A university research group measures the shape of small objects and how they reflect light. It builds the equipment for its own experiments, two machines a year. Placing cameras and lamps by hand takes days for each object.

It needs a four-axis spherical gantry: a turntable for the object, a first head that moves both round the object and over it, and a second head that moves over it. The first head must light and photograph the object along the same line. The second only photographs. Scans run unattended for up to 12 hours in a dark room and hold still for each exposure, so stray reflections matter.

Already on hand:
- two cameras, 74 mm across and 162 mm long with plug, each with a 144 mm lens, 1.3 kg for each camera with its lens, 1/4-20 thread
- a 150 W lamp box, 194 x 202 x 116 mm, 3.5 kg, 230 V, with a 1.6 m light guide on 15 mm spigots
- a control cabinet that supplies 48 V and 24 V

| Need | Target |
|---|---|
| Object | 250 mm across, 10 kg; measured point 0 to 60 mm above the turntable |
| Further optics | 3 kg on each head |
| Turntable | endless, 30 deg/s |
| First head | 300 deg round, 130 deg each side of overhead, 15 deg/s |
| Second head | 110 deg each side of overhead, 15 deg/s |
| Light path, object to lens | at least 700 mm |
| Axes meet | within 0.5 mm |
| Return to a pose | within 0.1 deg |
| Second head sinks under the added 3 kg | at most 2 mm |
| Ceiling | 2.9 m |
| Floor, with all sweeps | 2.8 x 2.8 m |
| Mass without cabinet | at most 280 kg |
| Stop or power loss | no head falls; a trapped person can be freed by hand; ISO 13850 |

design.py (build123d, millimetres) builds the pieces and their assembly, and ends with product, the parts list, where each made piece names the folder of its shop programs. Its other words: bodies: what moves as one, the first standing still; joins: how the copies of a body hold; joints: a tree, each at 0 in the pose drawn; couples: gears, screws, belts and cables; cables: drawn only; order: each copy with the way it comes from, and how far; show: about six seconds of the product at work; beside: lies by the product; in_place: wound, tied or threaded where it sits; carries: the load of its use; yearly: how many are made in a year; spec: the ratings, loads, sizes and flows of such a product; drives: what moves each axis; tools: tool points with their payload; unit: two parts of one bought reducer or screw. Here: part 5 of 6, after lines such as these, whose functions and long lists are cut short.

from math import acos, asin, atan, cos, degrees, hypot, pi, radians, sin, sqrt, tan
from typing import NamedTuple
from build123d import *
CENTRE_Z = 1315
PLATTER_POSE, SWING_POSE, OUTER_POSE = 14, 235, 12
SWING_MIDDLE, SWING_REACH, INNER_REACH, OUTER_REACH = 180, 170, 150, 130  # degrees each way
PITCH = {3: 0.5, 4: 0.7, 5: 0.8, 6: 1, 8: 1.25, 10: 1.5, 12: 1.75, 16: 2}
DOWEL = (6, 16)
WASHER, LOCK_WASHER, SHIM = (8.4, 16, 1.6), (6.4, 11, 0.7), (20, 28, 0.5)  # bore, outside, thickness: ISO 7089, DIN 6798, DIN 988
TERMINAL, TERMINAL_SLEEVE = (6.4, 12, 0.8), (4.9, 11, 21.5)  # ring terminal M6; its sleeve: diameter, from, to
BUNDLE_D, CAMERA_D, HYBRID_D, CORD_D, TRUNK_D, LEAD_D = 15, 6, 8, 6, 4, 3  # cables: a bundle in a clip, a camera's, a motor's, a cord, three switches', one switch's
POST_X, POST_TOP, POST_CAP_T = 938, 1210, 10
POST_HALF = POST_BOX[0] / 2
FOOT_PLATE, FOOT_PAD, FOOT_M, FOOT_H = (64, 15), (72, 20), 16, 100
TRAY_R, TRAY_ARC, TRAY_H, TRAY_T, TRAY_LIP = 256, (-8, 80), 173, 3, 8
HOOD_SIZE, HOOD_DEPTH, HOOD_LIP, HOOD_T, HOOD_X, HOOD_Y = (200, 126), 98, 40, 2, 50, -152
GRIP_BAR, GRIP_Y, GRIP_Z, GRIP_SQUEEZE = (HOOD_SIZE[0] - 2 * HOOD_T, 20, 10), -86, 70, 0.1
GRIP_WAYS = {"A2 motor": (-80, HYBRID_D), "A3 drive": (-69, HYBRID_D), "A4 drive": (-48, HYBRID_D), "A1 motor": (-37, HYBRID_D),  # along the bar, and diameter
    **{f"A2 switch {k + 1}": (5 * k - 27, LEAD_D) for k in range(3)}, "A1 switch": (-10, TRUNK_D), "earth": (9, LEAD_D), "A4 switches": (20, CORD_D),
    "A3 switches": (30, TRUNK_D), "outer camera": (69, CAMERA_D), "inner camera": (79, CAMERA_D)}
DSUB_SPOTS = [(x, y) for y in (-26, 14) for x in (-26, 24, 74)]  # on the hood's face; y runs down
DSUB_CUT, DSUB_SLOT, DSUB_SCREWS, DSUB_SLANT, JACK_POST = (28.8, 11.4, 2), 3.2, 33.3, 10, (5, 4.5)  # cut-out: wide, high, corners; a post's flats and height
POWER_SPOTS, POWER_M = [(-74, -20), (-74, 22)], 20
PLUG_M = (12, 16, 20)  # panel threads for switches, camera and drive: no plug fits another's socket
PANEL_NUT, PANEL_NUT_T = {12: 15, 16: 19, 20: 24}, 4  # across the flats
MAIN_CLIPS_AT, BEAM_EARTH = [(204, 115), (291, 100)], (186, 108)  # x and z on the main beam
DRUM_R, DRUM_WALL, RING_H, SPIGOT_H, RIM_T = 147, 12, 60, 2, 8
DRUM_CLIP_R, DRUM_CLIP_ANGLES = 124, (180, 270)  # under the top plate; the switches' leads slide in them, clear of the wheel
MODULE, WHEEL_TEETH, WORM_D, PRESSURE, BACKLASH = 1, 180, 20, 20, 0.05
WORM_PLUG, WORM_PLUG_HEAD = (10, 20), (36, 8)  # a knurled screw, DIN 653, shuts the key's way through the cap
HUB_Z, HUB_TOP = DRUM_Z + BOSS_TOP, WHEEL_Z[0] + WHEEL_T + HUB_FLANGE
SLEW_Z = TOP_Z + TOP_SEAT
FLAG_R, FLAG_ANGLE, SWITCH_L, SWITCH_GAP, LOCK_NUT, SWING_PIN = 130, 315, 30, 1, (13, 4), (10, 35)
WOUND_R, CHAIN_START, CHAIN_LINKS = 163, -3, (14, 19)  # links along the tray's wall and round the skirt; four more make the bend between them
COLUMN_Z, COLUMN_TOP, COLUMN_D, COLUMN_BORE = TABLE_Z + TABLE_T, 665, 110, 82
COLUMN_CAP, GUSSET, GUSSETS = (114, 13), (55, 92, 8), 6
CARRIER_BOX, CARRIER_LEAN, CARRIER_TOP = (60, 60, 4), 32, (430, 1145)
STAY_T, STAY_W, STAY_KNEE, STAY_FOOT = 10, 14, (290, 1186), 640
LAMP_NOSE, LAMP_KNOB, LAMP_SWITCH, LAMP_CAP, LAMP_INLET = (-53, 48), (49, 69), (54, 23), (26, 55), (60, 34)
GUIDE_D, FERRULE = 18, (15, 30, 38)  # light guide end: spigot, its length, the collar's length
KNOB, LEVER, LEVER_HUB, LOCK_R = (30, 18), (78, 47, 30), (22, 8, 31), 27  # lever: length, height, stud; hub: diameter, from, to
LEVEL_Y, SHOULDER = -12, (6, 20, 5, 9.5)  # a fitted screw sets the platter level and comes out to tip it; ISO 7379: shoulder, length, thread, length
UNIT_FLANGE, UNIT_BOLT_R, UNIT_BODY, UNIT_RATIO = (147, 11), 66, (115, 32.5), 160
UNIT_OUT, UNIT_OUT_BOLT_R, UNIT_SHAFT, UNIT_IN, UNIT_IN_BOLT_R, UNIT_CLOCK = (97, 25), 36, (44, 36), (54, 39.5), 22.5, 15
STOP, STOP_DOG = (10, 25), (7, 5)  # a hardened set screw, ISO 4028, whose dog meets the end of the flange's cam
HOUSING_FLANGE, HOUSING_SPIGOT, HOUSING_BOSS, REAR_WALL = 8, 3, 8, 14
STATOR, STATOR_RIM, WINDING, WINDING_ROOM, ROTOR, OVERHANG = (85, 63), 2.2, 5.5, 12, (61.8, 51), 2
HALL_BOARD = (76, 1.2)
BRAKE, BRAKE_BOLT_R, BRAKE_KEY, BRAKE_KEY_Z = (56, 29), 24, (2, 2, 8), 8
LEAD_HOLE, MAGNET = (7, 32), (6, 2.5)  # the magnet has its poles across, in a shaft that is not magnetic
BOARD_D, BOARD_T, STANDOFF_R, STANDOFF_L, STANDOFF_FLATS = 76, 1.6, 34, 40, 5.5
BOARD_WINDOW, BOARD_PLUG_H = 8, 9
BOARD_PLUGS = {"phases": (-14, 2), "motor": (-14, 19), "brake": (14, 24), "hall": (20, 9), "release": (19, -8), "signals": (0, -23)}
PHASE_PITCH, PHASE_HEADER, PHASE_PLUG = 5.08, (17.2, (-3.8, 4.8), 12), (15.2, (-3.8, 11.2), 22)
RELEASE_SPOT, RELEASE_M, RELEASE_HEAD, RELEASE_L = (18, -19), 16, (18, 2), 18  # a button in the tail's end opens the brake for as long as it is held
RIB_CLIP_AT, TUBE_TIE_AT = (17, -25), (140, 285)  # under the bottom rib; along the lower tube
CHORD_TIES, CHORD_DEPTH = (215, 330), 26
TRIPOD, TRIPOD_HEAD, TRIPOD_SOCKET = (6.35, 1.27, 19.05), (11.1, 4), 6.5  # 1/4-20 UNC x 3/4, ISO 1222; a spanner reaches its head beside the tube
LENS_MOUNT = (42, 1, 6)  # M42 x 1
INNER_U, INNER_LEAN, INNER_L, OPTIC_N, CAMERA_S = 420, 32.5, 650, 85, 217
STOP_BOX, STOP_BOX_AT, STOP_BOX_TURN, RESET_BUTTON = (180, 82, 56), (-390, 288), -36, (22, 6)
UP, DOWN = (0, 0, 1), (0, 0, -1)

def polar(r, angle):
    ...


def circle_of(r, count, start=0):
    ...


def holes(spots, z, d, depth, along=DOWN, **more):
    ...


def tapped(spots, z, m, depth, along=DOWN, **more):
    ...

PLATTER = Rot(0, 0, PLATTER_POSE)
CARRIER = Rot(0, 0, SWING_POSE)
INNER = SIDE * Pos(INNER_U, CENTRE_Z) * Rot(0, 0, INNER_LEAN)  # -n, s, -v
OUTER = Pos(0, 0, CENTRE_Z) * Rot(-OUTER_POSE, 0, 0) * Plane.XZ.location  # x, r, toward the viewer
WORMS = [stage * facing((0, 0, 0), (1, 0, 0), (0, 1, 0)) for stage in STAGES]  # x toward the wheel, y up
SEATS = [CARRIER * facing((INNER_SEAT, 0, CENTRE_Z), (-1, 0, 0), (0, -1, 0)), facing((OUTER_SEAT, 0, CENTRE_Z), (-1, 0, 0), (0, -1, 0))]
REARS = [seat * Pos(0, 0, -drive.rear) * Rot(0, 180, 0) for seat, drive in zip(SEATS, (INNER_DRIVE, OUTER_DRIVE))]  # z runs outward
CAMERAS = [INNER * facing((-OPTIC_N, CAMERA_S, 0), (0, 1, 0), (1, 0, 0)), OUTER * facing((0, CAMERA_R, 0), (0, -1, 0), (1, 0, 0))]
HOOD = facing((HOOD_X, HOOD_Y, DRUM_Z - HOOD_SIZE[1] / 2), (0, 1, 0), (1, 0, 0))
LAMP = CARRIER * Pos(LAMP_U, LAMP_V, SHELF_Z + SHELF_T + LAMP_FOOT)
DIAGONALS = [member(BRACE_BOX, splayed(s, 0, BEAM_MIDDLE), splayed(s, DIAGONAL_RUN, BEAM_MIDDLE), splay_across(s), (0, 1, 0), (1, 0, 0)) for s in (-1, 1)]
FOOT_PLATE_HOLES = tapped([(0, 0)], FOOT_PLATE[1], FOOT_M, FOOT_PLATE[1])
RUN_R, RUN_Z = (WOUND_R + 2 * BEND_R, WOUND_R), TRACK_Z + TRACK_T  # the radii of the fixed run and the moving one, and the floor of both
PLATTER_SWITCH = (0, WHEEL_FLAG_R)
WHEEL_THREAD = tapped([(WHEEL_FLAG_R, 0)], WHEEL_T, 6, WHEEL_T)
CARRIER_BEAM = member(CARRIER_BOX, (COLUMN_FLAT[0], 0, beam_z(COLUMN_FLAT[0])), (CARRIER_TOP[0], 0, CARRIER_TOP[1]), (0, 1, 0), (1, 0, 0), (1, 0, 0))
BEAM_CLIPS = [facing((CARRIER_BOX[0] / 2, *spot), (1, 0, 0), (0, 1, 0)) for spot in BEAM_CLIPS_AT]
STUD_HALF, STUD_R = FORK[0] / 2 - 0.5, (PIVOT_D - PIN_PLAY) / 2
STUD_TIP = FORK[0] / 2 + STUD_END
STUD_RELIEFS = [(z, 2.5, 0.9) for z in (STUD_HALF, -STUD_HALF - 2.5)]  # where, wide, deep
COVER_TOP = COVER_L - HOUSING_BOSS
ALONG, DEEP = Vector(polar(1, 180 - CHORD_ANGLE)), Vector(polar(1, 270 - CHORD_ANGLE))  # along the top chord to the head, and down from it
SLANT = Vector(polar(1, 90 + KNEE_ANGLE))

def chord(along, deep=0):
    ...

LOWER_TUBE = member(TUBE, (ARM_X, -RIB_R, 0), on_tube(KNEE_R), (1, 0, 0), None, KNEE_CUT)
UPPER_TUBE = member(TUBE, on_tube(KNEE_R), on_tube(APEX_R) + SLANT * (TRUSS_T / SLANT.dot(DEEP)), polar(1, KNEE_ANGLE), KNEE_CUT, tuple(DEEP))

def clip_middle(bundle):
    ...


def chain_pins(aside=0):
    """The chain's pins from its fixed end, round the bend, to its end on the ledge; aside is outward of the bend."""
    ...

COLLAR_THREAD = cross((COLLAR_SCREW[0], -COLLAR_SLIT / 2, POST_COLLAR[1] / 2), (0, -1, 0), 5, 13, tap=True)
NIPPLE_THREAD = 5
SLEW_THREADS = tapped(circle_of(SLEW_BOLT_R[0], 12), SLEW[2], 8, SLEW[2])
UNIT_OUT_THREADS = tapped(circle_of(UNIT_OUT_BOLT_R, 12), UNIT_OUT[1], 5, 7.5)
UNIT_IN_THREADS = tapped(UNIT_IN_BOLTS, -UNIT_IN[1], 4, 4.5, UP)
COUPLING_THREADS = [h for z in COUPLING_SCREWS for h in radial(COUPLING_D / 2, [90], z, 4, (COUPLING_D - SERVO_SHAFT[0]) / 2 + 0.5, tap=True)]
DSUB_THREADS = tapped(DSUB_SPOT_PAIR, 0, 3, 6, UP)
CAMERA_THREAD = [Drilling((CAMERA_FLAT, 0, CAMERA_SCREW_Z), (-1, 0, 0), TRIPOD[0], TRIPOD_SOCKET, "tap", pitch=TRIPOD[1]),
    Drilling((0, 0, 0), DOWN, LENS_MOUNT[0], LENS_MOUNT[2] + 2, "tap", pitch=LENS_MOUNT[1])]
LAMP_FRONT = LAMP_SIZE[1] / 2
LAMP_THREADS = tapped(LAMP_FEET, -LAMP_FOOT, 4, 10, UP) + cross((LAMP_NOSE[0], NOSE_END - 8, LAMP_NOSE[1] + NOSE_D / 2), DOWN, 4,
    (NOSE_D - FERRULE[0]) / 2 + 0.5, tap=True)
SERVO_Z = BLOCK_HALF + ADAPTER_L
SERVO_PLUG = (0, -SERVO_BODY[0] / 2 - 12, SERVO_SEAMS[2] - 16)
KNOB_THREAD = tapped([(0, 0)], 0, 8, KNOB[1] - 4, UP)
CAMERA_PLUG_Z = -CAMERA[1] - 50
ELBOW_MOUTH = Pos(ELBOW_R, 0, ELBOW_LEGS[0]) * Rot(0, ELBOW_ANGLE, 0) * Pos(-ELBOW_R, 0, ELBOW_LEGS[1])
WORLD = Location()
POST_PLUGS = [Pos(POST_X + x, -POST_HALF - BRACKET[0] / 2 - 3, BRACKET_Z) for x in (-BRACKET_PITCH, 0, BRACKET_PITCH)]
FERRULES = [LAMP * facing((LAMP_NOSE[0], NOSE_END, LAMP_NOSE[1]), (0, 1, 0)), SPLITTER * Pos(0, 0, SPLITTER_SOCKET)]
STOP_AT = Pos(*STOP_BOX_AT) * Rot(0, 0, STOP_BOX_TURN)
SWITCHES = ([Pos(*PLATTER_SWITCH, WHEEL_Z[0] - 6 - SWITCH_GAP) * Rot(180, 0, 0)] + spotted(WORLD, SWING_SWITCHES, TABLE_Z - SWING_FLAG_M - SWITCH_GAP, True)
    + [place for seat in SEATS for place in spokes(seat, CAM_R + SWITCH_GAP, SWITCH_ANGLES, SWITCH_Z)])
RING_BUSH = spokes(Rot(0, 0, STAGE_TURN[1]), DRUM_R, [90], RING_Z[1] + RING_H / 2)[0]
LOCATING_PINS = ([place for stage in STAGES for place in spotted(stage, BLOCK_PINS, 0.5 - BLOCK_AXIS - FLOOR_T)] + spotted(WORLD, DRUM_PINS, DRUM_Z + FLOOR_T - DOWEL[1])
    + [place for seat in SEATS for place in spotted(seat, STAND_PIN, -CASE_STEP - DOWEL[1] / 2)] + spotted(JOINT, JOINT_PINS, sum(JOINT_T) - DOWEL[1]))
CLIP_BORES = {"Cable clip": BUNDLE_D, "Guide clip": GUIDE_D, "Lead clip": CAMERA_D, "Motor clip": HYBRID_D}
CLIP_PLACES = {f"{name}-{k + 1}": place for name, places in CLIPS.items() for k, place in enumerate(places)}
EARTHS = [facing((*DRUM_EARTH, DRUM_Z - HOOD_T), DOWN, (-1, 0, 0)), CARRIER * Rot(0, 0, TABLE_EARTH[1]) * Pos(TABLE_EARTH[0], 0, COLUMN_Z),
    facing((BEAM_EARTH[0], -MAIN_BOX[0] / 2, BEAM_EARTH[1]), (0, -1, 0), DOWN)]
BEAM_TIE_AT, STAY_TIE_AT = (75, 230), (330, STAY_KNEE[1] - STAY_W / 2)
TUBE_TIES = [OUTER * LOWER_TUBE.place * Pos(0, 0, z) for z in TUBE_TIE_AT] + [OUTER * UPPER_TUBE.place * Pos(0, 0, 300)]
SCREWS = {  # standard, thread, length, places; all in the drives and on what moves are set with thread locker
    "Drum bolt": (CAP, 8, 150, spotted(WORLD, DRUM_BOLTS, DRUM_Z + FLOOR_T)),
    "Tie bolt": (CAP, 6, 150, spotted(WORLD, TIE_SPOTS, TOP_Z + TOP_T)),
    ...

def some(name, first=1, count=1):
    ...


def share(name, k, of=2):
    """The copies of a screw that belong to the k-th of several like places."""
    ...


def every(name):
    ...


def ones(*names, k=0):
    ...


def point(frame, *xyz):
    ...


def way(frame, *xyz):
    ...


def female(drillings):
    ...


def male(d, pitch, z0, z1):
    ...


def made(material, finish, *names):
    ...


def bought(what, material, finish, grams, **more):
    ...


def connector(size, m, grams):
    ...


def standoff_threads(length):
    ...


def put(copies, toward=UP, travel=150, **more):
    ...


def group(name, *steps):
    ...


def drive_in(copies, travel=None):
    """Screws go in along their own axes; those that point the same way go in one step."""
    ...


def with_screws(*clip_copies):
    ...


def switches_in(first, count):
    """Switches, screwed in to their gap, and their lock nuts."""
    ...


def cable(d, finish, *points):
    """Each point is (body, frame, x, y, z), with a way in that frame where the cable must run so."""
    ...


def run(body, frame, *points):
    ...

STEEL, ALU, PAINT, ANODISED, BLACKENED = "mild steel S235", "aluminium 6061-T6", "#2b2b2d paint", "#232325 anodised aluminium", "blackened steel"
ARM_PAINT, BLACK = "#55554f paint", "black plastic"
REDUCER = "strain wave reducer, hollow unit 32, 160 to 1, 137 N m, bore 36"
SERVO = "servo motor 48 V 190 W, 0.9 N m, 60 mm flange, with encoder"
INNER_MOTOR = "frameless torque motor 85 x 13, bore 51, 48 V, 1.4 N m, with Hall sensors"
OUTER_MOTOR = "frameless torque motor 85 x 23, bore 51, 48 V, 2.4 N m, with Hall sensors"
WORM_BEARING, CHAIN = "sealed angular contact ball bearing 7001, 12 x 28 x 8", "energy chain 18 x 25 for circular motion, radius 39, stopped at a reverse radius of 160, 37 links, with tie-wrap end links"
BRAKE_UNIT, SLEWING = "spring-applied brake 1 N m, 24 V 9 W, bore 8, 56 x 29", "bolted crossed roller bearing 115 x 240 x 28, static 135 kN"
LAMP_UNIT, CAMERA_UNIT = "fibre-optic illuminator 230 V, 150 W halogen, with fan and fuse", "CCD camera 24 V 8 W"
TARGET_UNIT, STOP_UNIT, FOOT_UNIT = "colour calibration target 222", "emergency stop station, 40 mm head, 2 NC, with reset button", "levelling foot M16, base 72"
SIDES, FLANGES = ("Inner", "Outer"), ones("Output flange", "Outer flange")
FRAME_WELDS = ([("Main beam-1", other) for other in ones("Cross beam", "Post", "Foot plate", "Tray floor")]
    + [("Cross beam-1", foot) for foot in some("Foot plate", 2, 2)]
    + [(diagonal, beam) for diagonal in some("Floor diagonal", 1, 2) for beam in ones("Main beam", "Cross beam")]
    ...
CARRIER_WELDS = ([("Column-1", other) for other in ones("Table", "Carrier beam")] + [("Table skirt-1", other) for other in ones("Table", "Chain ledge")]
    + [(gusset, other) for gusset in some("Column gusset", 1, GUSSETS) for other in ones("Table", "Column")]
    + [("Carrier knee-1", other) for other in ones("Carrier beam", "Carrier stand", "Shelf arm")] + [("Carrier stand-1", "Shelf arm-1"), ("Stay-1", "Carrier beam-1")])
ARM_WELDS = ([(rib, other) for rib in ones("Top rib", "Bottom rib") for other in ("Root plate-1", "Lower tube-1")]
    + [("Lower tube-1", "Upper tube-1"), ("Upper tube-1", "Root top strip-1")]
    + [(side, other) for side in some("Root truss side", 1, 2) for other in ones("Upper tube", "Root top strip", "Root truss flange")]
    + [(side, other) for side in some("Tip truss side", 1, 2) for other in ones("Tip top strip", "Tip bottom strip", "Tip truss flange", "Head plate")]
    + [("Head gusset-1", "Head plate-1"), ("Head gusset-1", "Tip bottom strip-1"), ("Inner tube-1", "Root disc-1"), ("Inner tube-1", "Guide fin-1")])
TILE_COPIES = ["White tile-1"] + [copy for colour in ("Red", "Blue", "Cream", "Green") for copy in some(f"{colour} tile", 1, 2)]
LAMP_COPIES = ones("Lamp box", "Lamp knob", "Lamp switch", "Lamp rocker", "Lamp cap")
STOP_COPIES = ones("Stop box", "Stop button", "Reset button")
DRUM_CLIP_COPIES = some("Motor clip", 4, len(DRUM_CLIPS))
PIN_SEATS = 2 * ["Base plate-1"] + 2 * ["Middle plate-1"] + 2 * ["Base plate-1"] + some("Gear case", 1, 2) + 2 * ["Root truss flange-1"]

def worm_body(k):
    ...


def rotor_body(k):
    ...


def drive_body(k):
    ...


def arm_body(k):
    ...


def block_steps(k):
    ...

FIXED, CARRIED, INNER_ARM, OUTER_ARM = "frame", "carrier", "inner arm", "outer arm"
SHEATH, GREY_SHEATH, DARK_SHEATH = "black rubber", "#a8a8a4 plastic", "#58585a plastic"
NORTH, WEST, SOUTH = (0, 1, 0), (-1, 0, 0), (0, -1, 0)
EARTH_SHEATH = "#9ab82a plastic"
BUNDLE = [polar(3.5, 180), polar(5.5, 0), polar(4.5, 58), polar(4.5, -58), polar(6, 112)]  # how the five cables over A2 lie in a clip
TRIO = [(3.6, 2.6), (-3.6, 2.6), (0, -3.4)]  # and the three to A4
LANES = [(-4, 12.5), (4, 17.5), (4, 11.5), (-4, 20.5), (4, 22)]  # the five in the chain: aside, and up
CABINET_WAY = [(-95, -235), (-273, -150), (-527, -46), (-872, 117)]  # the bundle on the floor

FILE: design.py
BEAM_RUN, TUBE_RUNS = CARRIER * CARRIER_BEAM.place, [OUTER * tube.place for tube in (LOWER_TUBE, UPPER_TUBE)]
SOCKETS = [(HOOD * Pos(*spot, HOOD_T + 14)).position for spot in DSUB_SPOTS]
POWER_SOCKETS = [(HOOD * Pos(*spot, 24)).position for spot in POWER_SPOTS]

def fixed(*points):
    return run(FIXED, WORLD, *points)


def to_cabinet(lane, z):
    return fixed(*[(x, y + lane, z) for x, y in CABINET_WAY])


def in_grip(name, toward=DOWN):
    """Straight through the cable's groove between the two bars."""
    return fixed(*[(HOOD_X + GRIP_WAYS[name][0], GRIP_Y, GRIP_Z + side * toward[2] * GRIP_BAR[1] / 2, toward) for side in (-1, 1)])


def out_of_hood(socket, name):
    """From the back of a socket down through the grip in the hood's open underside."""
    return fixed((*socket, NORTH)) + in_grip(name)


def switch_end(body, k):
    return body, SWITCHES[k], 0, 0, SWITCH_L, DOWN


def round_hub(body, k, r, z, *angles):
    return [(body, SEATS[k], *polar(r, a), z) for a in angles]


def in_clip(body, clip, way_on, spot=(0, 0)):
    return body, CLIP_PLACES[clip], spot[0], 0, clip_middle(CLIP_BORES[clip.rpartition("-")[0]]) + spot[1], way_on


def up_the_post(k):
    """Under the floor diagonal, along it and up the post in two clips, over the brace and under both ties to the k-th plug."""
    lane, face, (across, out) = 8.5 * (k - 1), -POST_HALF - 4.6, TRIO[k]
    on_diagonal = lambda *points: run(FIXED, DIAGONALS[0].place, *[(x + out, y + across, z) for x, y, z in points])
    return (fixed((300 + lane, -190, 5), (340 + lane, -360, 5)) + on_diagonal((-20, -104, 715), (44, -78, 660), (41, 5, 530))
        + [in_clip(FIXED, "Cable clip-2", SOUTH, TRIO[k])] + on_diagonal((41, 12, 160), (42, 32, 45))
        + [in_clip(FIXED, "Cable clip-3", SOUTH, TRIO[k])] + fixed((POST_X + lane, face, 370, UP), (POST_X + lane + 4, face - 3, 520),
        (965 + lane, -78 + lane, 680, UP), (965 + lane, -78 + lane, 880, UP), (POST_X + lane, face, 1030, UP)) + [(FIXED, POST_PLUGS[k], 0, 0, -3.2 * PLUG_M[k], UP)])


def swing_loop(k):
    """From the clip on the main beam up to the chain's fixed end, through its links, and out of the end link on the table."""
    (x, y), (aside, z) = BUNDLE[k], LANES[k]
    entry = (*polar(RUN_R[0] + aside, TRAY_ARC[0] - 1), RUN_Z + z, (*polar(1, TRAY_ARC[0] + 90), 0))
    pins, wound = [(*pin, RUN_Z + z) for pin in chain_pins(aside)], -CHAIN_LINKS[1] - 1
    return ([in_clip(FIXED, "Cable clip-1", NORTH, BUNDLE[k])] + fixed((MAIN_CLIPS_AT[0][0] + 8 + x, -59 - y, 215, UP), (236 + x, -76 - y, 306, UP), entry, *pins[:wound])
        + run(CARRIED, WORLD, *pins[wound:-1], (*pins[-1][:2], RUN_Z + z + 8)))


def up_the_beam(k, lane):
    """From the chain's end link up the sloping beam, under both ties and through both clips."""
    side, (x, y) = CARRIER_BOX[0] / 2 + 4.6, BUNDLE[k]
    return (run(CARRIED, CARRIER, (158 - x, 28 - y, COLUMN_Z + 36, UP), (120 - x, 50 - y, COLUMN_Z + 118))
        + run(CARRIED, BEAM_RUN, *[(side, lane, z, UP) for z in BEAM_TIE_AT]) + [in_clip(CARRIED, clip, NORTH, BUNDLE[k]) for clip in some("Cable clip", 4, 2)]
        + run(CARRIED, BEAM_RUN, (side + 4, lane, 620, UP)))


def at_terminal(body, k):
    return body, EARTHS[k], TERMINAL_SLEEVE[2], 0, LOCK_WASHER[2] + 2, WEST


def into_tail(body, k):
    return run(body, REARS[k], (80, 0, 112, UP), (42, 0, 160), (0, 0, 114, DOWN), (0, 0, COVER_TOP - 8, DOWN))


def tail_wires(body, k):
    """Cores from the gland to the board's plugs, the leads of motor, Hall sensors and brake through the board's window, and the release button's lead."""
    top, high, inside, y = STANDOFF_L + BOARD_T + BOARD_PLUG_H, STANDOFF_L + BOARD_T + PHASE_PLUG[2], COVER_TOP - 8, LEAD_HOLE[1]
    pin = lambda name, x, z=top: (BOARD_PLUGS[name][0] + x, BOARD_PLUGS[name][1], z, DOWN)
    wire = lambda d, colour, *points: cable(d, f"{colour} plastic", *run(body, REARS[k], *points))
    from_stator = lambda x, dy, z: [(x, y + dy, WINDING + HALL_BOARD[1] - REAR_WALL - WINDING_ROOM, UP), (x, y + dy, z, UP)]
    *phases, hall = circle_of(1.7, 4, 45)
    slack = [(8, -30, 55), (-12, -30, 56), (-24, -19, 63), (-12, -11, 70), (8, -8, 68)]  # lets the cover come off far enough to unplug it
    wires = [wire(3, "grey", (0, -2.2, inside, DOWN), pin("signals", 0)),
        wire(2.4, "white", *from_stator(*hall, top + 7), (10, y - 11, top + 18), pin("hall", 0, top + 5), pin("hall", 0)),
        wire(3, "orange", (*RELEASE_SPOT, COVER_TOP - RELEASE_L, DOWN), *slack, pin("release", 0))]
    for n, colour, spot in zip((1, 0, -1), ("brown", "black", "grey"), phases):
        wires += [wire(2, colour, (2.1 * n - 1, 1, inside), pin("phases", PHASE_PITCH * n, high)),
            wire(2, colour, *from_stator(*spot, high), (2.5 * n - 7.5, y - 6.5, high + 9), pin("motor", PHASE_PITCH * n, high))]
    return wires + [wire(1, colour, (*polar(BRAKE[0] / 2, 60 + 1.5 * n), 17.4, (*polar(1, 75), 0.3)), (10, y + 0.6 * n + 2, 27), (3.2, y + 0.6 * n, STANDOFF_L - 2, UP),
        (3.2, y + 0.6 * n, top + 4, UP), (8 + n, y - 4, top + 12), pin("brake", 1.25 * n, top + 4), pin("brake", 1.25 * n, top - 3))
        for n, colour in ((-1, "red"), (1, "blue"))]


def limit_leads(body, k):
    """From the home switch's plug over the hub to the two limit switches."""
    home = (body, SWITCHES[3 * k + 5], 0, 0, SWITCH_L, UP)
    return [cable(LEAD_D, SHEATH, home, *round_hub(body, k, 118, 18, 165), *round_hub(body, k, 100, -6, 135, 105, 75, *more), *round_hub(body, k, 124, 24, last),
        switch_end(body, 3 * k + n))
        for n, more, last in ((4, (50,), 35), (6, (45, 15), -11))]


CABLES = [
    # from the cabinet: signals, power, and the stop button
    *[cable(8, GREY_SHEATH, (FIXED, HOOD, x, y, -40 - JACK_POST[1], DOWN), *fixed((HOOD_X + x + 34, -242 - 8 * (y < 0), 96 - y), (HOOD_X + x + 100, -262 - 10 * (y < 0), 46 - y / 2),
        (HOOD_X + x + 105, -325, 14), (x + 40, -345 + y / 2, 5)), *to_cabinet(9 * k - 54, 4))
        for k, (x, y) in enumerate(DSUB_SPOTS)],
    *[cable(14, SHEATH, (FIXED, HOOD, x, y, -3.2 * POWER_M, DOWN), *fixed((-18, -315 + 20 * k, 98 - 28 * k), (-75, -365 + 30 * k, 28 - 6 * k), (-175, -290 + 18 * k, 16)),
        *to_cabinet(16 * k - 40, 16)[1:]) for k, (x, y) in enumerate(POWER_SPOTS)],
    cable(CORD_D, SHEATH, (FIXED, STOP_AT, -STOP_BOX[0] / 2, 0, 24, WEST), (FIXED, STOP_AT, -200, -10, 4, WEST), *fixed((-720, 350, 3), (*CABINET_WAY[-1], 26))),
    # each hybrid cable is stripped at its power socket, and its signal cores run on to their axis's D-sub
    *[cable(TRUNK_D, SHEATH, *fixed((*SOCKETS[k], NORTH), (*(SOCKETS[k] + POWER_SOCKETS[n]) / 2 + Vector(0, bow, 0),), (*POWER_SOCKETS[n], SOUTH)))
        for k, n, bow in ((0, 0, 26), (3, 0, 32), (1, 1, 46), (4, 1, 40))],
    # A1 and A2: motors and switches
    cable(HYBRID_D, SHEATH, *out_of_hood(POWER_SOCKETS[0], "A1 motor"), *fixed((55, -104, 8), (235, -84, 10)), in_clip(FIXED, "Motor clip-1", NORTH),
        (FIXED, WORMS[0], *SERVO_PLUG[:2], SERVO_Z + SERVO_PLUG[2], NORTH)),
    cable(HYBRID_D, SHEATH, *out_of_hood(POWER_SOCKETS[0], "A2 motor"), *fixed((-48, -40, 14), (-115, 150, 14), (-140, 245, 32)), in_clip(FIXED, "Motor clip-2", NORTH),
        (FIXED, WORMS[1], *SERVO_PLUG[:2], SERVO_Z + SERVO_PLUG[2], NORTH)),
    cable(TRUNK_D, SHEATH, *out_of_hood(SOCKETS[0], "A1 switch"), *fixed((34, -55, 38), (14, 20, 36), (*PLATTER_SWITCH, 85, UP)), switch_end(FIXED, 0)),
    *[cable(LEAD_D, SHEATH, *out_of_hood(SOCKETS[3], f"A2 switch {k + 1}"), *fixed((-5, -116 - 3 * k, 30), (-105, -130 - 3 * k, 36), (-142, -133 - 2 * k, 62, UP)),
        in_clip(FIXED, "Lead clip-2", NORTH, polar(1.6, 120 * k)), *fixed((*polar(192, 224 + k), 268)),
        *[(FIXED, RING_BUSH, *polar(1.8, 120 * k), z, DOWN) for z in (3, -DRUM_WALL - 2)], *fixed((*polar(122, 225 + 14 * turn), 300 + 3 * k)),
        in_clip(FIXED, DRUM_CLIP_COPIES[turn > 0], (0, turn, 0), (1.8 * (1 - k), 0)), *fixed(*[(*polar(DRUM_CLIP_R, a), z) for a, z in bends]), switch_end(FIXED, k + 1))
        for k, (turn, bends) in enumerate([(1, [(292, 306), (314, 303)]), (-1, [(162, 310), (143, 305)]), (1, [(286, 312), (301, 307)])])],
    # up the post, and on from its three plugs to the A4 switches, the outer camera and the A4 drive
    *[cable(GRIP_WAYS[name][1], DARK_SHEATH, *out_of_hood(socket, name), *fixed((HOOD_X + GRIP_WAYS[name][0] + 45, y, 8)), *up_the_post(k))
        for k, (socket, name, y) in enumerate([(SOCKETS[4], "A4 switches", -124), (SOCKETS[5], "outer camera", -116), (POWER_SOCKETS[1], "A4 drive", -128)])],
    cable(TRUNK_D, SHEATH, (FIXED, POST_PLUGS[0], 0, 0, 24, UP), *fixed((925, -105, 1262)), *round_hub(FIXED, 1, 108, 2, 10, 50, 90, 130),
        *round_hub(FIXED, 1, 128, 20, 168), switch_end(FIXED, 8)),
    *limit_leads(FIXED, 1),
    cable(CAMERA_D, SHEATH, (FIXED, POST_PLUGS[1], 0, 0, 24, UP), *fixed((930, -128, 1275), (920, -132, 1365), (910, -60, 1414)),
        in_clip(FIXED, "Lead clip-1", NORTH), *fixed((902, 80, 1410)),
        *run(OUTER_ARM, OUTER, (896, 95, -150), (864, 0, -150), (850, -58, -70)), in_clip(OUTER_ARM, "Lead clip-3", NORTH),
        *run(OUTER_ARM, OUTER, (853, -36, 58), (854, 10, 56), (849, 54, 43)),
        *run(OUTER_ARM, TUBE_RUNS[0], *[(24.5, 0, z, UP) for z in TUBE_TIE_AT], (25.5, 0, LOWER_TUBE.length + 7)),
        *run(OUTER_ARM, TUBE_RUNS[1], (26, 0, 40, UP), (24.5, 0, 300, UP), (30, 0, 640, UP)),
        *run(OUTER_ARM, OUTER, (*chord(-20, -12),), (*chord(150, -6),), (*chord(270, -10),), (135, 1000, 0), (92, 1110, 0), (70, 1205, 0), (32, 1240, 0)),
        (OUTER_ARM, CAMERAS[1], 0, 0, CAMERA_PLUG_Z, UP)),
    cable(HYBRID_D, SHEATH, (FIXED, POST_PLUGS[2], 0, 0, 24, UP), *fixed((996, -66, 1262)), in_clip(FIXED, "Motor clip-3", NORTH),
        *round_hub(FIXED, 1, 66, -84, 55), *round_hub(FIXED, 1, 70, -130, 115), *round_hub(FIXED, 1, 76, -220, 168), *into_tail(FIXED, 1)),
    *tail_wires(FIXED, 1),
    # over A2 to the A3 drive, its switches, the inner camera and the lamp
    cable(HYBRID_D, SHEATH, *out_of_hood(POWER_SOCKETS[1], "A3 drive"), *fixed((25, -66, 18), (150, -62, 30)), *swing_loop(0), *up_the_beam(0, -8),
        *run(CARRIED, CARRIER, (455, 66, 1170), (540, 84, 1250), (620, 80, 1305)), *into_tail(CARRIED, 0)),
    cable(TRUNK_D, SHEATH, *out_of_hood(SOCKETS[1], "A3 switches"), *fixed((108, -72, 38), (175, -58, 42)), *swing_loop(1), *up_the_beam(1, -2),
        *run(CARRIED, CARRIER, (430, 75, 1160), (446, 135, 1255), (446, 134, 1306)), switch_end(CARRIED, 5)),
    *limit_leads(CARRIED, 0),
    cable(CAMERA_D, SHEATH, *out_of_hood(SOCKETS[2], "inner camera"), *fixed((168, -74, 30)), *swing_loop(2), *up_the_beam(2, 3),
        *run(CARRIED, CARRIER, (404, 36, 1150), (STAY_TIE_AT[0], STAY_T / 2 + 3.5, STAY_TIE_AT[1], WEST), (255, 36, 1186), (240, 72, 1232)),
        *run(INNER_ARM, CARRIER, (296, 66, 1246), (338, 22, 1268)), (INNER_ARM, CAMERAS[0], 0, 0, CAMERA_PLUG_Z, UP)),
    cable(CORD_D, SHEATH, *to_cabinet(12, 3)[::-1], *fixed((90, -190, 6), (200, -95, 26)), *swing_loop(3), *up_the_beam(3, 9),
        *run(CARRIED, CARRIER, (432, 70, 1112), (488, 66, 1135), (512, 40, 1135), (515, 0, 1135, SOUTH), (515, -85, 1132, SOUTH), (585, -160, 1125), (655, -160, 1121)),
        (CARRIED, LAMP, LAMP_INLET[0], -LAMP_FRONT - 5, LAMP_INLET[1], NORTH)),
    *tail_wires(CARRIED, 0),
    # earth leads of the carrier, the drum and the frame
    cable(LEAD_D, EARTH_SHEATH, *to_cabinet(18, 2)[::-1], *fixed((86, -182, 3), (190, -92, 22)), *swing_loop(4),
        *run(CARRIED, CARRIER, (150, 34, COLUMN_Z + 22), (126, 42, COLUMN_Z + 26), (122, 70, COLUMN_Z + 14)), at_terminal(CARRIED, 1)),
    cable(LEAD_D, EARTH_SHEATH, *to_cabinet(22, 2)[::-1], *fixed((10, -170, 2), (56, -110, 14)), *in_grip("earth", UP), *fixed((30, -76, 130), (6, -96, 172)), at_terminal(FIXED, 0)),
    cable(LEAD_D, EARTH_SHEATH, *to_cabinet(26, 2)[::-1], *fixed((80, -172, 3), (BEAM_EARTH[0] - 8, -80, 22)), at_terminal(FIXED, 2)),
    cable(GUIDE_D, SHEATH, (CARRIED, FERRULES[0], 0, 0, FERRULE[2], UP), *run(CARRIED, CARRIER, (571, 297, 1206), (559, 316, 1314), (520, 215, 1400)),
        in_clip(CARRIED, "Guide clip-1", SOUTH),
        *run(INNER_ARM, CARRIER, (265, -315, 1325), (190, -385, 1490), (165, -325, 1585), (185, -180, 1630)), (INNER_ARM, FERRULES[1] * ELBOW_MOUTH, 0, 0, 0, DOWN)),
]

product = {
    "name": "Spherical measurement gantry",
    "yearly": 2,
    "pieces": {
        **made(STEEL, PAINT, "Cross beam", "Main beam", "Bolt sleeve", "Floor diagonal", "Post", "Front brace", "Rear brace", "Post cap", "Post stand", "Tray floor",
            "Main pad", "Cross pad", "Tray wall", "Track leg", "Chain track", "Chain guide", "Table", "Table skirt", "Chain ledge", "Column", "Column gusset",
            "Carrier beam", "Carrier knee", "Carrier stand", "Stay", "Shelf arm", "Root plate", "Root disc", "Inner tube", "Guide fin"),
        **made(STEEL, ARM_PAINT, "Bottom rib", "Top rib", "Lower tube", "Upper tube", "Root truss side", "Root top strip", "Root truss flange"),
        **made(ALU, ARM_PAINT, "Tip truss flange", "Tip truss side", "Tip top strip", "Tip bottom strip", "Head plate", "Head gusset"),
        **made(STEEL, BLACKENED, "Base plate", "Top plate", "Bearing retainer", "End washer", "Mirror post"),
        **made("steel C45", BLACKENED, "Spindle", "Spindle hub", "Swing hub", "Output flange", "Outer flange", "Pedestal sleeve"),
        **made("stainless steel 303", "stainless steel", "Inner rotor shaft", "Outer rotor shaft", "Rotor hub"),
        **made("stainless steel 430", "stainless steel", "Brake plate"),
        **made(ALU, ANODISED, "Plug bracket", "Cable guard", "Drum ring", "Middle plate", "Worm block", "Worm cap", "Motor adapter", "Shelf", "Column cap",
            "Pedestal rod", "Knuckle fork", "Platter stem", "Platter", "Grip bar", "Grip cap", "Splitter holder",
            "Gear case", "Inner motor housing", "Outer motor housing", "Tail cover", "Rail", "Rail clamp", "Splitter block", "Tip block", "Mirror plate"),
        "Foot plate": {"folder": "foot_plate", "material": STEEL, "finish": PAINT, "threads": female(FOOT_PLATE_HOLES)},
        **made("aluminium 5052-H32", ANODISED, "Connector hood"),
        **made("alloy steel 42CrMo4", "bright steel", "Worm"),
        "Knuckle stud": {"folder": "knuckle_stud", "material": "stainless steel 303", "finish": "stainless steel",
            "threads": [thread for side in (-1, 1) for thread in male(8, PITCH[8], side * STUD_TIP, side * (STUD_HALF + STUD_RELIEFS[0][1]))]},
        **made("brass C360", "brass", "Camera pad"),
        **made("FR4", "green", "Encoder board"),
        **{name: {"bought": f"{standard} M{m}x{length}"} for name, (standard, m, length, _) in SCREWS.items()},
        "Foot nut": {"bought": "ISO4032 M16"}, "Drum nut": {"bought": "ISO4032 M8"}, "Tip nut": {"bought": "ISO4032 M6"},
        **{name: {"bought": "ISO7089 M8"} for name in ("Drum washer", "Stand washer", "Root washer", "Lever washer")},
        **{name: {"bought": f"ISO2338 {d}x{length}"} for name, (d, length) in (("Dowel", DOWEL), ("Locating pin", DOWEL), ("Swing stop", SWING_PIN))},
        "Gland": {"bought": "GLAND M16", "finish": BLACK}, "Encoder magnet": {"bought": "MAGNET 6x2.5"},
        "Shaft bearing inner": {"bought": "BEARING 6001"}, "Shaft bearing outer": {"bought": "BEARING 6001"},
        "Worm bearing inner": bought(WORM_BEARING, "bearing steel", "steel", 8), "Worm bearing outer": bought(WORM_BEARING, "bearing steel", "steel", 14),
        "Worm wheel": bought("throated worm wheel, module 1, 180 teeth, right hand, for a 20 mm worm, bored to order", "phosphor bronze", "bronze", 2540,
            threads=female(WHEEL_THREAD)),
        "Grease nipple": bought("long grease nipple M6, DIN 71412 A", "steel", "zinc steel", 14, threads=male(6, PITCH[6], 0, -NIPPLE_THREAD)),
        "Worm plug": bought("knurled screw M10 x 20, low head, DIN 653", "brass", "brass", 80, threads=male(WORM_PLUG[0], PITCH[WORM_PLUG[0]], 0, -WORM_PLUG[1])),
        "Chain fixed run": bought(CHAIN, "PA6-GF30", BLACK, 185), "Chain moving run": bought(CHAIN, "PA6-GF30", BLACK, 205),
        "Tilt stop": bought("set screw with dog point M10 x 25, ISO 4028, 45H", "alloy steel", BLACKENED, 12, threads=male(STOP[0], PITCH[STOP[0]], 0, STOP_DOG[1] - STOP[1])),
        "Foot bearing inner": bought("ball bearing 6006-2RS, 30 x 55 x 13", "bearing steel", "steel", 40),
        "Foot bearing outer": bought("ball bearing 6006-2RS, 30 x 55 x 13", "bearing steel", "steel", 80),
        "Top bearing inner": bought("ball bearing 6008-2RS, 40 x 68 x 15", "bearing steel", "steel", 65),
        "Top bearing outer": bought("ball bearing 6008-2RS, 40 x 68 x 15", "bearing steel", "steel", 130),
        "Slewing bearing inner": bought(SLEWING, "bearing steel", "ground steel", 2600, threads=female(SLEW_THREADS)),
        "Slewing bearing outer": bought(SLEWING, "bearing steel", BLACKENED, 4200),
        "Spindle key": bought("parallel key 8 x 7 x 25, DIN 6885 A", "steel C45", "steel", 10),
        "Brake key": bought("parallel key 2 x 2 x 8, DIN 6885 A", "steel C45", "steel", 0.3),
        "Foot pad": bought(FOOT_UNIT, "PA6", "white plastic", 70),
        "Foot stem": bought(FOOT_UNIT, "steel", "zinc steel", 150, threads=male(FOOT_M, PITCH[FOOT_M], FOOT_PAD[1] + 8, FOOT_H)),
        "Main beam plug": bought("ribbed tube plug 120 x 100", "LDPE", BLACK, 55), "Cross beam plug": bought("ribbed tube plug 120 x 80", "LDPE", BLACK, 45),
        "Knee plug": bought("ribbed tube plug 80 x 60", "LDPE", BLACK, 25),
        "Grease plug": bought("push-in rubber plug 10", "rubber NBR", "black rubber", 1),
        "Lead grommet": bought("push-in rubber sleeve 10 x 7", "rubber NBR", "black rubber", 1), "Hatch plug": bought("push-in rubber plug 20", "rubber NBR", "black rubber", 4),
        "Worm shim": bought("shim 20 x 28 x 0.5, DIN 988", "steel", "steel", 1.2),
        **{name: bought(f"P-clip {d}, rubber-lined", "steel", "black rubber", grams) for (name, d), grams in zip(CLIP_BORES.items(), (9, 10, 5, 6))},
        "Earth washer": bought("serrated lock washer M6, DIN 6798 A", "spring steel", "zinc steel", 0.4),
        "Earth terminal": bought("crimp ring terminal M6, 2.5 mm2", "copper", "tin", 1.2),
        "Signal socket": bought("D-sub socket, 26 poles, with M3 nuts and a coding plug", "steel", "nickel", 12, threads=female(DSUB_THREADS)),
        "Jack post": bought("D-sub jack post M3 x 4.5, male and female", "brass", "nickel", 1, threads=standoff_threads(JACK_POST[1])),
        "Signal plug": bought("D-sub plug, 26 poles, in a metal hood", "zinc", "nickel", 40),
        "Power connector": connector("M23, 7 poles, 20 A", POWER_M, 110), "Tilt connector": connector("M23, 6 poles, 20 A", POWER_M, 110),
        "Switch connector": connector("M12, 5 poles, 4 A", PLUG_M[0], 30), "Post connector": connector("M16, 12 poles, 3 A", PLUG_M[1], 60),
        "Drive connector": connector("M23, 3 power poles of 15 A and 16 signal poles", PLUG_M[2], 110),
        "Phase connector": bought("pluggable terminal block, 3 poles, 5.08, 16 A: upright header MSTBVA with screw plug MSTB", "PA6", "green plastic", 7),
        "Release button": bought("panel push button 16 mm, short body, momentary, two changeover contacts, 3 A, with lead and plug", "aluminium", ANODISED, 12,
            threads=male(RELEASE_M, 1, 0, -12)),
        **{f"{name} nut": bought(f"panel nut M{m} x 1", "brass", "nickel", grams, threads=female(holes([(0, 0)], PANEL_NUT_T, m, PANEL_NUT_T, pitch=1)))
            for name, m, grams in (("Switch connector", PLUG_M[0], 3), ("Post connector", PLUG_M[1], 4), ("Power connector", POWER_M, 6), ("Release button", RELEASE_M, 4))},
        "Post tie": bought("cable tie 5 x 550", "PA6", BLACK, 4, flexible=True), "Beam tie": bought("cable tie 5 x 370", "PA6", BLACK, 3, flexible=True),
        "Tube tie": bought("cable tie 5 x 200", "PA6", BLACK, 1.5, flexible=True),
        "Stay tie": bought("cable tie 5 x 200", "PA6", BLACK, 0.6, flexible=True), "Chord tie": bought("cable tie 5 x 250", "PA6", BLACK, 1.6, flexible=True),
        "Coupling": bought("spacer coupling 20 x 108, bores 10, 3 N m", "aluminium", "aluminium", 60, threads=female(COUPLING_THREADS)),
        "Servo motor": bought(SERVO, "aluminium", "#77787a paint", 1500), "Servo shaft": bought(SERVO, "steel", "steel", 40),
        "Switch": bought("inductive proximity switch M8 x 1, 24 V, range 2 mm", "stainless steel", "steel", 12, threads=male(8, 1, 0, SWITCH_L)),
        "Switch nut": bought("thin nut M8 x 1", "brass", "nickel", 3, threads=female(tapped([(0, 0)], LOCK_NUT[1], 8, LOCK_NUT[1], pitch=1))),
        "Reducer housing": bought(REDUCER, "alloy steel", "grey steel", 3060),
        "Reducer output": bought(REDUCER, "bearing steel", "bright steel", 900, threads=female(UNIT_OUT_THREADS)),
        "Reducer input": bought(REDUCER, "alloy steel", "bright steel", 400, threads=female(UNIT_IN_THREADS)),
        "Inner stator": bought(INNER_MOTOR, "silicon steel and copper", "copper", 336), "Inner rotor": bought(INNER_MOTOR, "steel with magnets", "nickel", 120),
        "Outer stator": bought(OUTER_MOTOR, "silicon steel and copper", "copper", 464), "Outer rotor": bought(OUTER_MOTOR, "steel with magnets", "nickel", 191),
        "Brake body": bought(BRAKE_UNIT, "steel", "zinc steel", 305), "Brake disc": bought(BRAKE_UNIT, "steel", "black linings", 25),
        "Standoff": bought("hexagon standoff M3 x 40, male and female", "brass", "brass", 9, threads=standoff_threads(STANDOFF_L)),
        "Knuckle knob": bought("fluted knob 30, M8", "PA6", BLACK, 16, threads=female(KNOB_THREAD)),
        "Knuckle lever": bought("adjustable clamping lever 78, stud M8 x 30", "zinc", "black paint", 136, threads=male(8, PITCH[8], 0, -LEVER[2])),
        "Knuckle screw": bought("shoulder screw 6 x 20, M5, ISO 7379", "alloy steel", BLACKENED, 8,
            threads=male(SHOULDER[2], PITCH[SHOULDER[2]], -SHOULDER[1] - 2.4, -SHOULDER[1] - SHOULDER[3])),
        "Post collar": bought("slit clamping collar 16 x 34 x 13", "steel", BLACKENED, 65, threads=female(COLLAR_THREAD)),
        "Thumbscrew": bought("thumb screw M4 x 20", "steel", BLACKENED, 7, threads=male(4, PITCH[4], 0, -20)),
        "Camera": bought(CAMERA_UNIT, "aluminium", "#ecebe0 paint", 700, threads=female(CAMERA_THREAD)), "Camera back": bought(CAMERA_UNIT, "aluminium", BLACK, 90),
        "Lens": bought("macro lens 60 mm, M42 x 1", "aluminium and glass", BLACK, 480, threads=male(*LENS_MOUNT[:2], 0, -LENS_MOUNT[2])),
        "Tripod screw": bought("hexagon head screw 1/4-20 UNC x 3/4", "steel", "steel", 7, threads=male(*TRIPOD[:2], 0, -TRIPOD[2])),
        "Lamp box": bought(LAMP_UNIT, "steel", "#d6d3c6 paint", 3500, threads=female(LAMP_THREADS)), "Lamp knob": bought(LAMP_UNIT, "ABS", BLACK, 10),
        "Lamp switch": bought(LAMP_UNIT, "PA6", BLACK, 5),
        "Lamp rocker": bought(LAMP_UNIT, "PC", "#e03020 plastic", 2), "Lamp cap": bought(LAMP_UNIT, "PA6", BLACK, 15),
        "Light guide end": bought("end of a glass fibre light guide, 15 mm spigot", "aluminium", "#606064 plastic", 50),
        "Light guide elbow": bought("45 deg end of a glass fibre light guide, 15 mm spigot", "aluminium", "#606064 plastic", 55),
        "Splitter plate": bought("plate beam splitter 25 x 36 x 1, 50:50 at 45 deg, back anti-reflection coated", "glass", "clear", 2.2),
        "Condenser": bought("plano-convex lens 12, focal length 15", "glass", "clear", 0.9),
        "Mirror": bought("front-surface mirror 120 x 80 x 4", "glass", "chrome", 96),
        "Target": bought(TARGET_UNIT, "acetal", BLACK, 900, prop=True), "White tile": bought(TARGET_UNIT, "PTFE", "white plastic", 60, prop=True),
        **{f"{colour} tile": bought(TARGET_UNIT, "PTFE", f"{shade} plastic", 5, prop=True)
            for colour, shade in (("Red", "#d8384a"), ("Blue", "#4a86d8"), ("Cream", "#eadfb8"), ("Green", "#3aa08a"))},
        "Stop box": bought(STOP_UNIT, "PC", "#e0c810 plastic", 260), "Stop button": bought(STOP_UNIT, "PA6", "#d02828 plastic", 30),
        "Reset button": bought(STOP_UNIT, "PA6", BLACK, 10),
    },
    "bodies": {
        "frame": ["Main beam-1"],
        "platter": ones("Spindle", "Spindle key", "Spindle hub", "Worm wheel", "End washer", "Spindle screw", "Flag screw", "Foot bearing inner", "Top bearing inner",
            "Pedestal sleeve", "Pedestal rod", "Knuckle fork", "Platter stem", "Knuckle stud", "Knuckle screw", "Lever washer", "Knuckle lever", "Platter", "Target")
        + some("Knuckle knob", 1, 2) + share("Wheel screw", 0) + every("Stub screw") + every("Rod screw") + every("Fork screw") + every("Platter screw") + TILE_COPIES,
        "carrier": ones("Table", "Column", "Carrier beam", "Carrier knee", "Knee plug", "Carrier stand", "Stay", "Shelf arm", "Shelf", "Stay tie", "Top bearing outer",
            "Column cap", "Swing hub", "Slewing bearing inner", "Light guide end", "Thumbscrew", "Table skirt", "Chain ledge", "Chain moving run", "Hatch plug", "Swing flag")
        + with_screws("Guide clip-1", *some("Cable clip", 4, len(BEAM_CLIPS)))
        + ones("Worm wheel", "Earth washer", "Earth terminal", "Earth screw", k=1) + some("Beam tie", 1, 2) + share("Chain screw", 1)
        + some("Column gusset", 1, GUSSETS) + share("Wheel screw", 1) + every("Table screw") + every("Column screw") + every("Shelf screw") + every("Lamp screw")
        + LAMP_COPIES + drive_body(0),
        "inner arm": arm_body(0) + ones("Root disc", "Inner tube", "Guide fin", "Rail", "Splitter block", "Splitter holder", "Splitter plate", "Holder screw", "Condenser",
            "Tip block", "Tip nut", "Tip bolt", "Tip screw", "Post screw", "Post collar", "Collar screw", "Mirror post", "Mirror plate", "Mirror screw", "Mirror")
        + ["Light guide elbow-1", "Thumbscrew-2"] + some("Rail clamp", 1, 2) + every("Rail screw") + every("Splitter screw") + every("Clamp screw"),
        "outer arm": arm_body(1) + ones("Bottom rib", "Top rib", "Lower tube", "Upper tube", "Root top strip", "Root truss flange", "Tip truss flange", "Tip top strip",
            "Tip bottom strip", "Head plate", "Head gusset", "Root plate")
        + some("Root truss side", 1, 2) + some("Tip truss side", 1, 2) + some("Tube tie", 1, len(TUBE_TIES)) + with_screws("Lead clip-3")
        + every("Truss screw") + every("Head screw") + some("Locating pin", 9, 2) + some("Chord tie", 1, len(CHORD_TIES)),
        "platter worm": worm_body(0), "swing worm": worm_body(1), "inner rotor": rotor_body(0), "outer rotor": rotor_body(1),
    },

    "joins": [[a, b, "weld"] for a, b in FRAME_WELDS + CARRIER_WELDS + ARM_WELDS]  # fillet welds: MIG on steel, TIG on the aluminium tip of the truss
    + [[a, b, "press"] for a, b in [("Main beam plug-1", "Main beam-1"), ("Cross beam plug-1", "Cross beam-1"), ("Cross beam plug-2", "Cross beam-1"),
        ("Knee plug-1", "Carrier knee-1"), ("Grease plug-1", "Drum ring-1"), ("Lead grommet-1", "Drum ring-2"), ("Swing stop-1", "Top plate-1"),
        ("Hatch plug-1", "Table-1"), ("Shaft bearing inner-1", "Inner rotor shaft-1"), ("Shaft bearing inner-2", "Outer rotor shaft-1"), ("Top bearing outer-1", "Column cap-1")]]
    + [[f"Worm bearing inner-{k + 1}", f"Worm-{k // 2 + 1}", "press"] for k in range(4)] + [[f"Dowel-{k + 1}", FLANGES[k // 2], "press"] for k in range(4)]
    + [[pin, seat, "press"] for pin, seat in zip(some("Locating pin", 1, len(LOCATING_PINS)), PIN_SEATS)]
    + [[a, b, "glue"] for k, side in enumerate(SIDES) for a, b in ((f"{side} stator-1", f"{side} motor housing-1"), (f"{side} rotor-1", f"Rotor hub-{k + 1}"),
        (f"Rotor hub-{k + 1}", f"{side} rotor shaft-1"), (f"Encoder magnet-{k + 1}", f"{side} rotor shaft-1"))]
    + [[f"Phase connector-{k + 1}", f"Encoder board-{k // 2 + 1}", "solder"] for k in range(4)]
    + [["Splitter plate-1", "Splitter holder-1", "glue"], ["Condenser-1", "Splitter block-1", "glue"], ["Mirror-1", "Mirror plate-1", "glue"],
        ["Target-1", "Platter-1", "rests"]]
    + [[clamp, "Inner tube-1", "clamp"] for clamp in some("Rail clamp", 1, 2)] + [["Post collar-1", "Mirror post-1", "clamp"]]
    + [[a, b, "tie"] for a, b in [("Post tie-1", "Post-1"), ("Post tie-2", "Post-1"), ("Beam tie-1", "Carrier beam-1"), ("Beam tie-2", "Carrier beam-1"),
        ("Stay tie-1", "Stay-1"), ("Tube tie-1", "Lower tube-1"), ("Tube tie-2", "Lower tube-1"), ("Tube tie-3", "Upper tube-1"),
        ("Chord tie-1", "Tip truss side-1"), ("Chord tie-2", "Tip truss side-1")]],
    "joints": [
        {"name": "platter", "type": "hinge", "on": "frame", "moves": "platter", "at": [0, 0, HUB_Z], "axis": list(UP)},
        {"name": "swing", "type": "hinge", "on": "frame", "moves": "carrier", "at": [0, 0, SLEW_Z], "axis": list(UP),
            "range": [SWING_MIDDLE - SWING_POSE - SWING_REACH, SWING_MIDDLE - SWING_POSE + SWING_REACH]},
        {"name": "inner tilt", "type": "hinge", "on": "carrier", "moves": "inner arm", "at": point(SEATS[0], 0, 0, UNIT_OUT[1]), "axis": way(SEATS[0], *UP),
            "range": [-INNER_REACH, INNER_REACH]},
        {"name": "outer tilt", "type": "hinge", "on": "frame", "moves": "outer arm", "at": point(SEATS[1], 0, 0, UNIT_OUT[1]), "axis": way(SEATS[1], *UP),
            "range": [-OUTER_REACH - OUTER_POSE, OUTER_REACH - OUTER_POSE]},
        *[{"name": body, "type": "hinge", "on": on, "moves": body, "at": point(frame, 0, 0, 0), "axis": way(frame, *UP)}
            for body, on, frame in (("platter worm", "frame", WORMS[0]), ("swing worm", "frame", WORMS[1]), ("inner rotor", "carrier", SEATS[0]),
                ("outer rotor", "frame", SEATS[1]))],
    ],
    "couples": [{"follows": f"{joint} worm", "drive": joint, "ratio": -WHEEL_TEETH, "between": ones("Worm", "Worm wheel", k=k)}
        for k, joint in enumerate(("platter", "swing"))]
    + [{"follows": f"{side.lower()} rotor", "drive": f"{side.lower()} tilt", "ratio": -UNIT_RATIO, "between": ones("Reducer input", "Reducer output", k=k), "unit": True}
        for k, side in enumerate(SIDES)],
    # Worms: 0.9 N m x 180 x 0.42 = 68 N m; they lock themselves. Their 0.06 deg of backlash is kept out by coming to each pose from one side.
    # Tilts: a reducer's seals take 0.67 N m, which leaves (1.4 - 0.67) x 160 x 0.9 = 105 N m on A3 and 249 on A4; the reducer is rated 137.
    "drives": [
        {"joint": "platter", "by": ones("Servo motor", "Servo shaft"), "rated": 20, "peak": 60, "speed": 30},
        {"joint": "swing", "by": ones("Servo motor", "Servo shaft", k=1), "rated": 65, "peak": 130, "speed": 15},
        {"joint": "inner tilt", "by": ones("Inner stator", "Inner rotor"), "rated": 60, "peak": 170, "speed": 15, "brake": True},
        {"joint": "outer tilt", "by": ones("Outer stator", "Outer rotor"), "rated": 120, "peak": 330, "speed": 15, "brake": True},
    ],
    "tools": [{"on": "Platter-1", "at": [0, 0, CENTRE_Z], "payload_kg": 10}, {"on": "Tip block-1", "at": point(INNER, 0, INNER_L, 0), "payload_kg": 3},
        {"on": "Head plate-1", "at": point(CAMERAS[1], 0, 0, 0), "payload_kg": 3}],
    "carries": [{"on": ["Platter-1"], "newtons": 100}],
    "beside": STOP_COPIES,
    # Supply, from the cabinet, through the two round connectors and six D-sub plugs under the drum:
    #   48 V, 20 A: four servo amplifiers, cut by the safety relay. A1 and A2 motors 4 A (10 A peak), A3 and A4 motors 7 A (13 A peak).
    #   24 V, 3 A: two boards (fused at 1 A, 5 V for the encoder chip and the Hall sensors), ten switches, two cameras. It stays on at a stop, and a battery buffers it.
    #   24 V, 1 A: two brakes at 0.38 A, each on a pair of its own, from its amplifier's brake output through two contacts of the safety relay, one in each pole.
    #   230 V, 1 A with earth, behind a 30 mA residual current breaker: the lamp box, by a cord of its own through the energy chain.
    # Each motor has one hybrid cable. Its phases come from a round connector (A1 and A2 the upper, A3 and A4 the lower), its other cores from its axis's D-sub.
    # A3 and A4: the cable enters the tail's gland and plugs into the board, as do motor, Hall sensors and brake. The Hall sensors commutate from power-up.
    # Switches: through their axis's D-sub to the controller's home and limit inputs. Cameras: one D-sub each for power, trigger and data.
    # No plug fits another's socket: the round ones differ in size or poles, and each D-sub has another contact blocked.
    # The five cables in the energy chain are chain cables for a radius of four diameters, tied to both end links.
    # Earth: the lamp's cord crosses frame, drum and carrier, so each has an earth screw with a lead of its own from the cabinet.
    #   The drum's screw also bonds the hood and the cables' screens; the serrated washers cut through the coats.
    # Stop button: two closed contacts, by a cable of its own, to the safety relay, which cuts the 48 V and both poles of the brakes.
    # To free someone after a stop: the button on a tilt drive's tail, while held, changes both poles of that brake over from the amplifier to the board's fused 24 V.
    #   The reducer's drag of 107 N m keeps the arm from falling, and 120 to 220 N at its tip moves it. A1 and A2 are wound by a 6 mm key in the worm, 2 deg a turn.
    "cables": CABLES,
    "order": [
        {"put": ["Cross beam-1"]}, put("Main beam-1", (1, 0, 0)), put(some("Bolt sleeve", 1, 4)), put(ones("Main pad", "Cross pad")), put(some("Floor diagonal", 1, 2)), put("Post-1"),
        put("Front brace-1", (0, -1, 0)), put("Rear brace-1", (0, 1, 0)), put(some("Foot plate", 1, 3), DOWN, 30),
        put("Post cap-1"), put("Post stand-1"), put("Tray floor-1"), put("Tray wall-1"), put("Track leg-1"), put("Chain track-1"), put("Chain guide-1"),
        group("carrier", "Table-1", put("Column-1"), put(some("Column gusset", 1, GUSSETS), UP, 320), put("Carrier beam-1", way(CARRIER, 1, 0, 0)), put("Stay-1"),
            put("Carrier knee-1", way(CARRIER, 1, 0, 0)),
            put("Carrier stand-1", way(CARRIER, 1, 0, 0)), put("Shelf arm-1", DOWN, 30), put("Table skirt-1", DOWN, 40), put("Chain ledge-1", DOWN, 20),
            put("Knee plug-1", UP, 30), *drive_in("Swing flag-1")),
        group("outer arm", "Root plate-1", put(ones("Bottom rib", "Top rib"), (-1, 0, 0)), put("Lower tube-1", (-1, 0, 0)), put("Upper tube-1", way(OUTER, *SLANT)),
            put("Root top strip-1", way(OUTER, *-DEEP)),
            put("Root truss side-1", way(OUTER, *UP)), put("Root truss side-2", way(OUTER, *DOWN)), put("Root truss flange-1", way(OUTER, *ALONG)),
            put(some("Locating pin", 9, 2), way(OUTER, *ALONG), 20)),
        group("truss tip", "Tip truss side-1", put(ones("Tip top strip", "Tip bottom strip"), way(OUTER, *DOWN)), put("Tip truss side-2", way(OUTER, *DOWN)),
            put("Tip truss flange-1", way(OUTER, *-ALONG)),
            put("Head plate-1", (-1, 0, 0)), put("Head gusset-1", way(OUTER, *UP))),
        group("inner arm", "Root disc-1", put("Inner tube-1", way(SEATS[0], *UP)), put("Guide fin-1", way(INNER, 1, 0, 0))),
        put("Main beam plug-1", (1, 0, 0), 30), put("Cross beam plug-1", (0, -1, 0), 30), put("Cross beam plug-2", (0, 1, 0), 30),
        *[step for k in range(3) for step in (group(f"foot {k + 1}", ones("Foot pad", "Foot stem", k=k), put(f"Foot nut-{k + 1}", UP, 80)),
            put(f"@foot {k + 1}", DOWN, 60))],

        group("spindle", "Spindle-1", put("Spindle key-1", way(PLATTER, 1, 0, 0), 20), put("Spindle hub-1", DOWN, 60), put("Worm wheel-1", DOWN, 60),
            *drive_in(share("Wheel screw", 0) + ["Flag screw-1"], 35)),
        group("base", "Base plate-1", put(ones("Foot bearing inner", "Foot bearing outer"), UP, 30), put("Bearing retainer-1"), *drive_in(every("Retainer screw")),
            put(some("Locating pin", 5, 2), UP, 30), *block_steps(0),
            put("@spindle", UP, 70), put("End washer-1", DOWN, 20), *drive_in("Spindle screw-1"), *switches_in(1, 1)),
        put("@base", UP, 200), *drive_in(every("Drum bolt")), put(some("Drum washer", 1, 4), DOWN, 20), put(some("Drum nut", 1, 4), DOWN, 20),
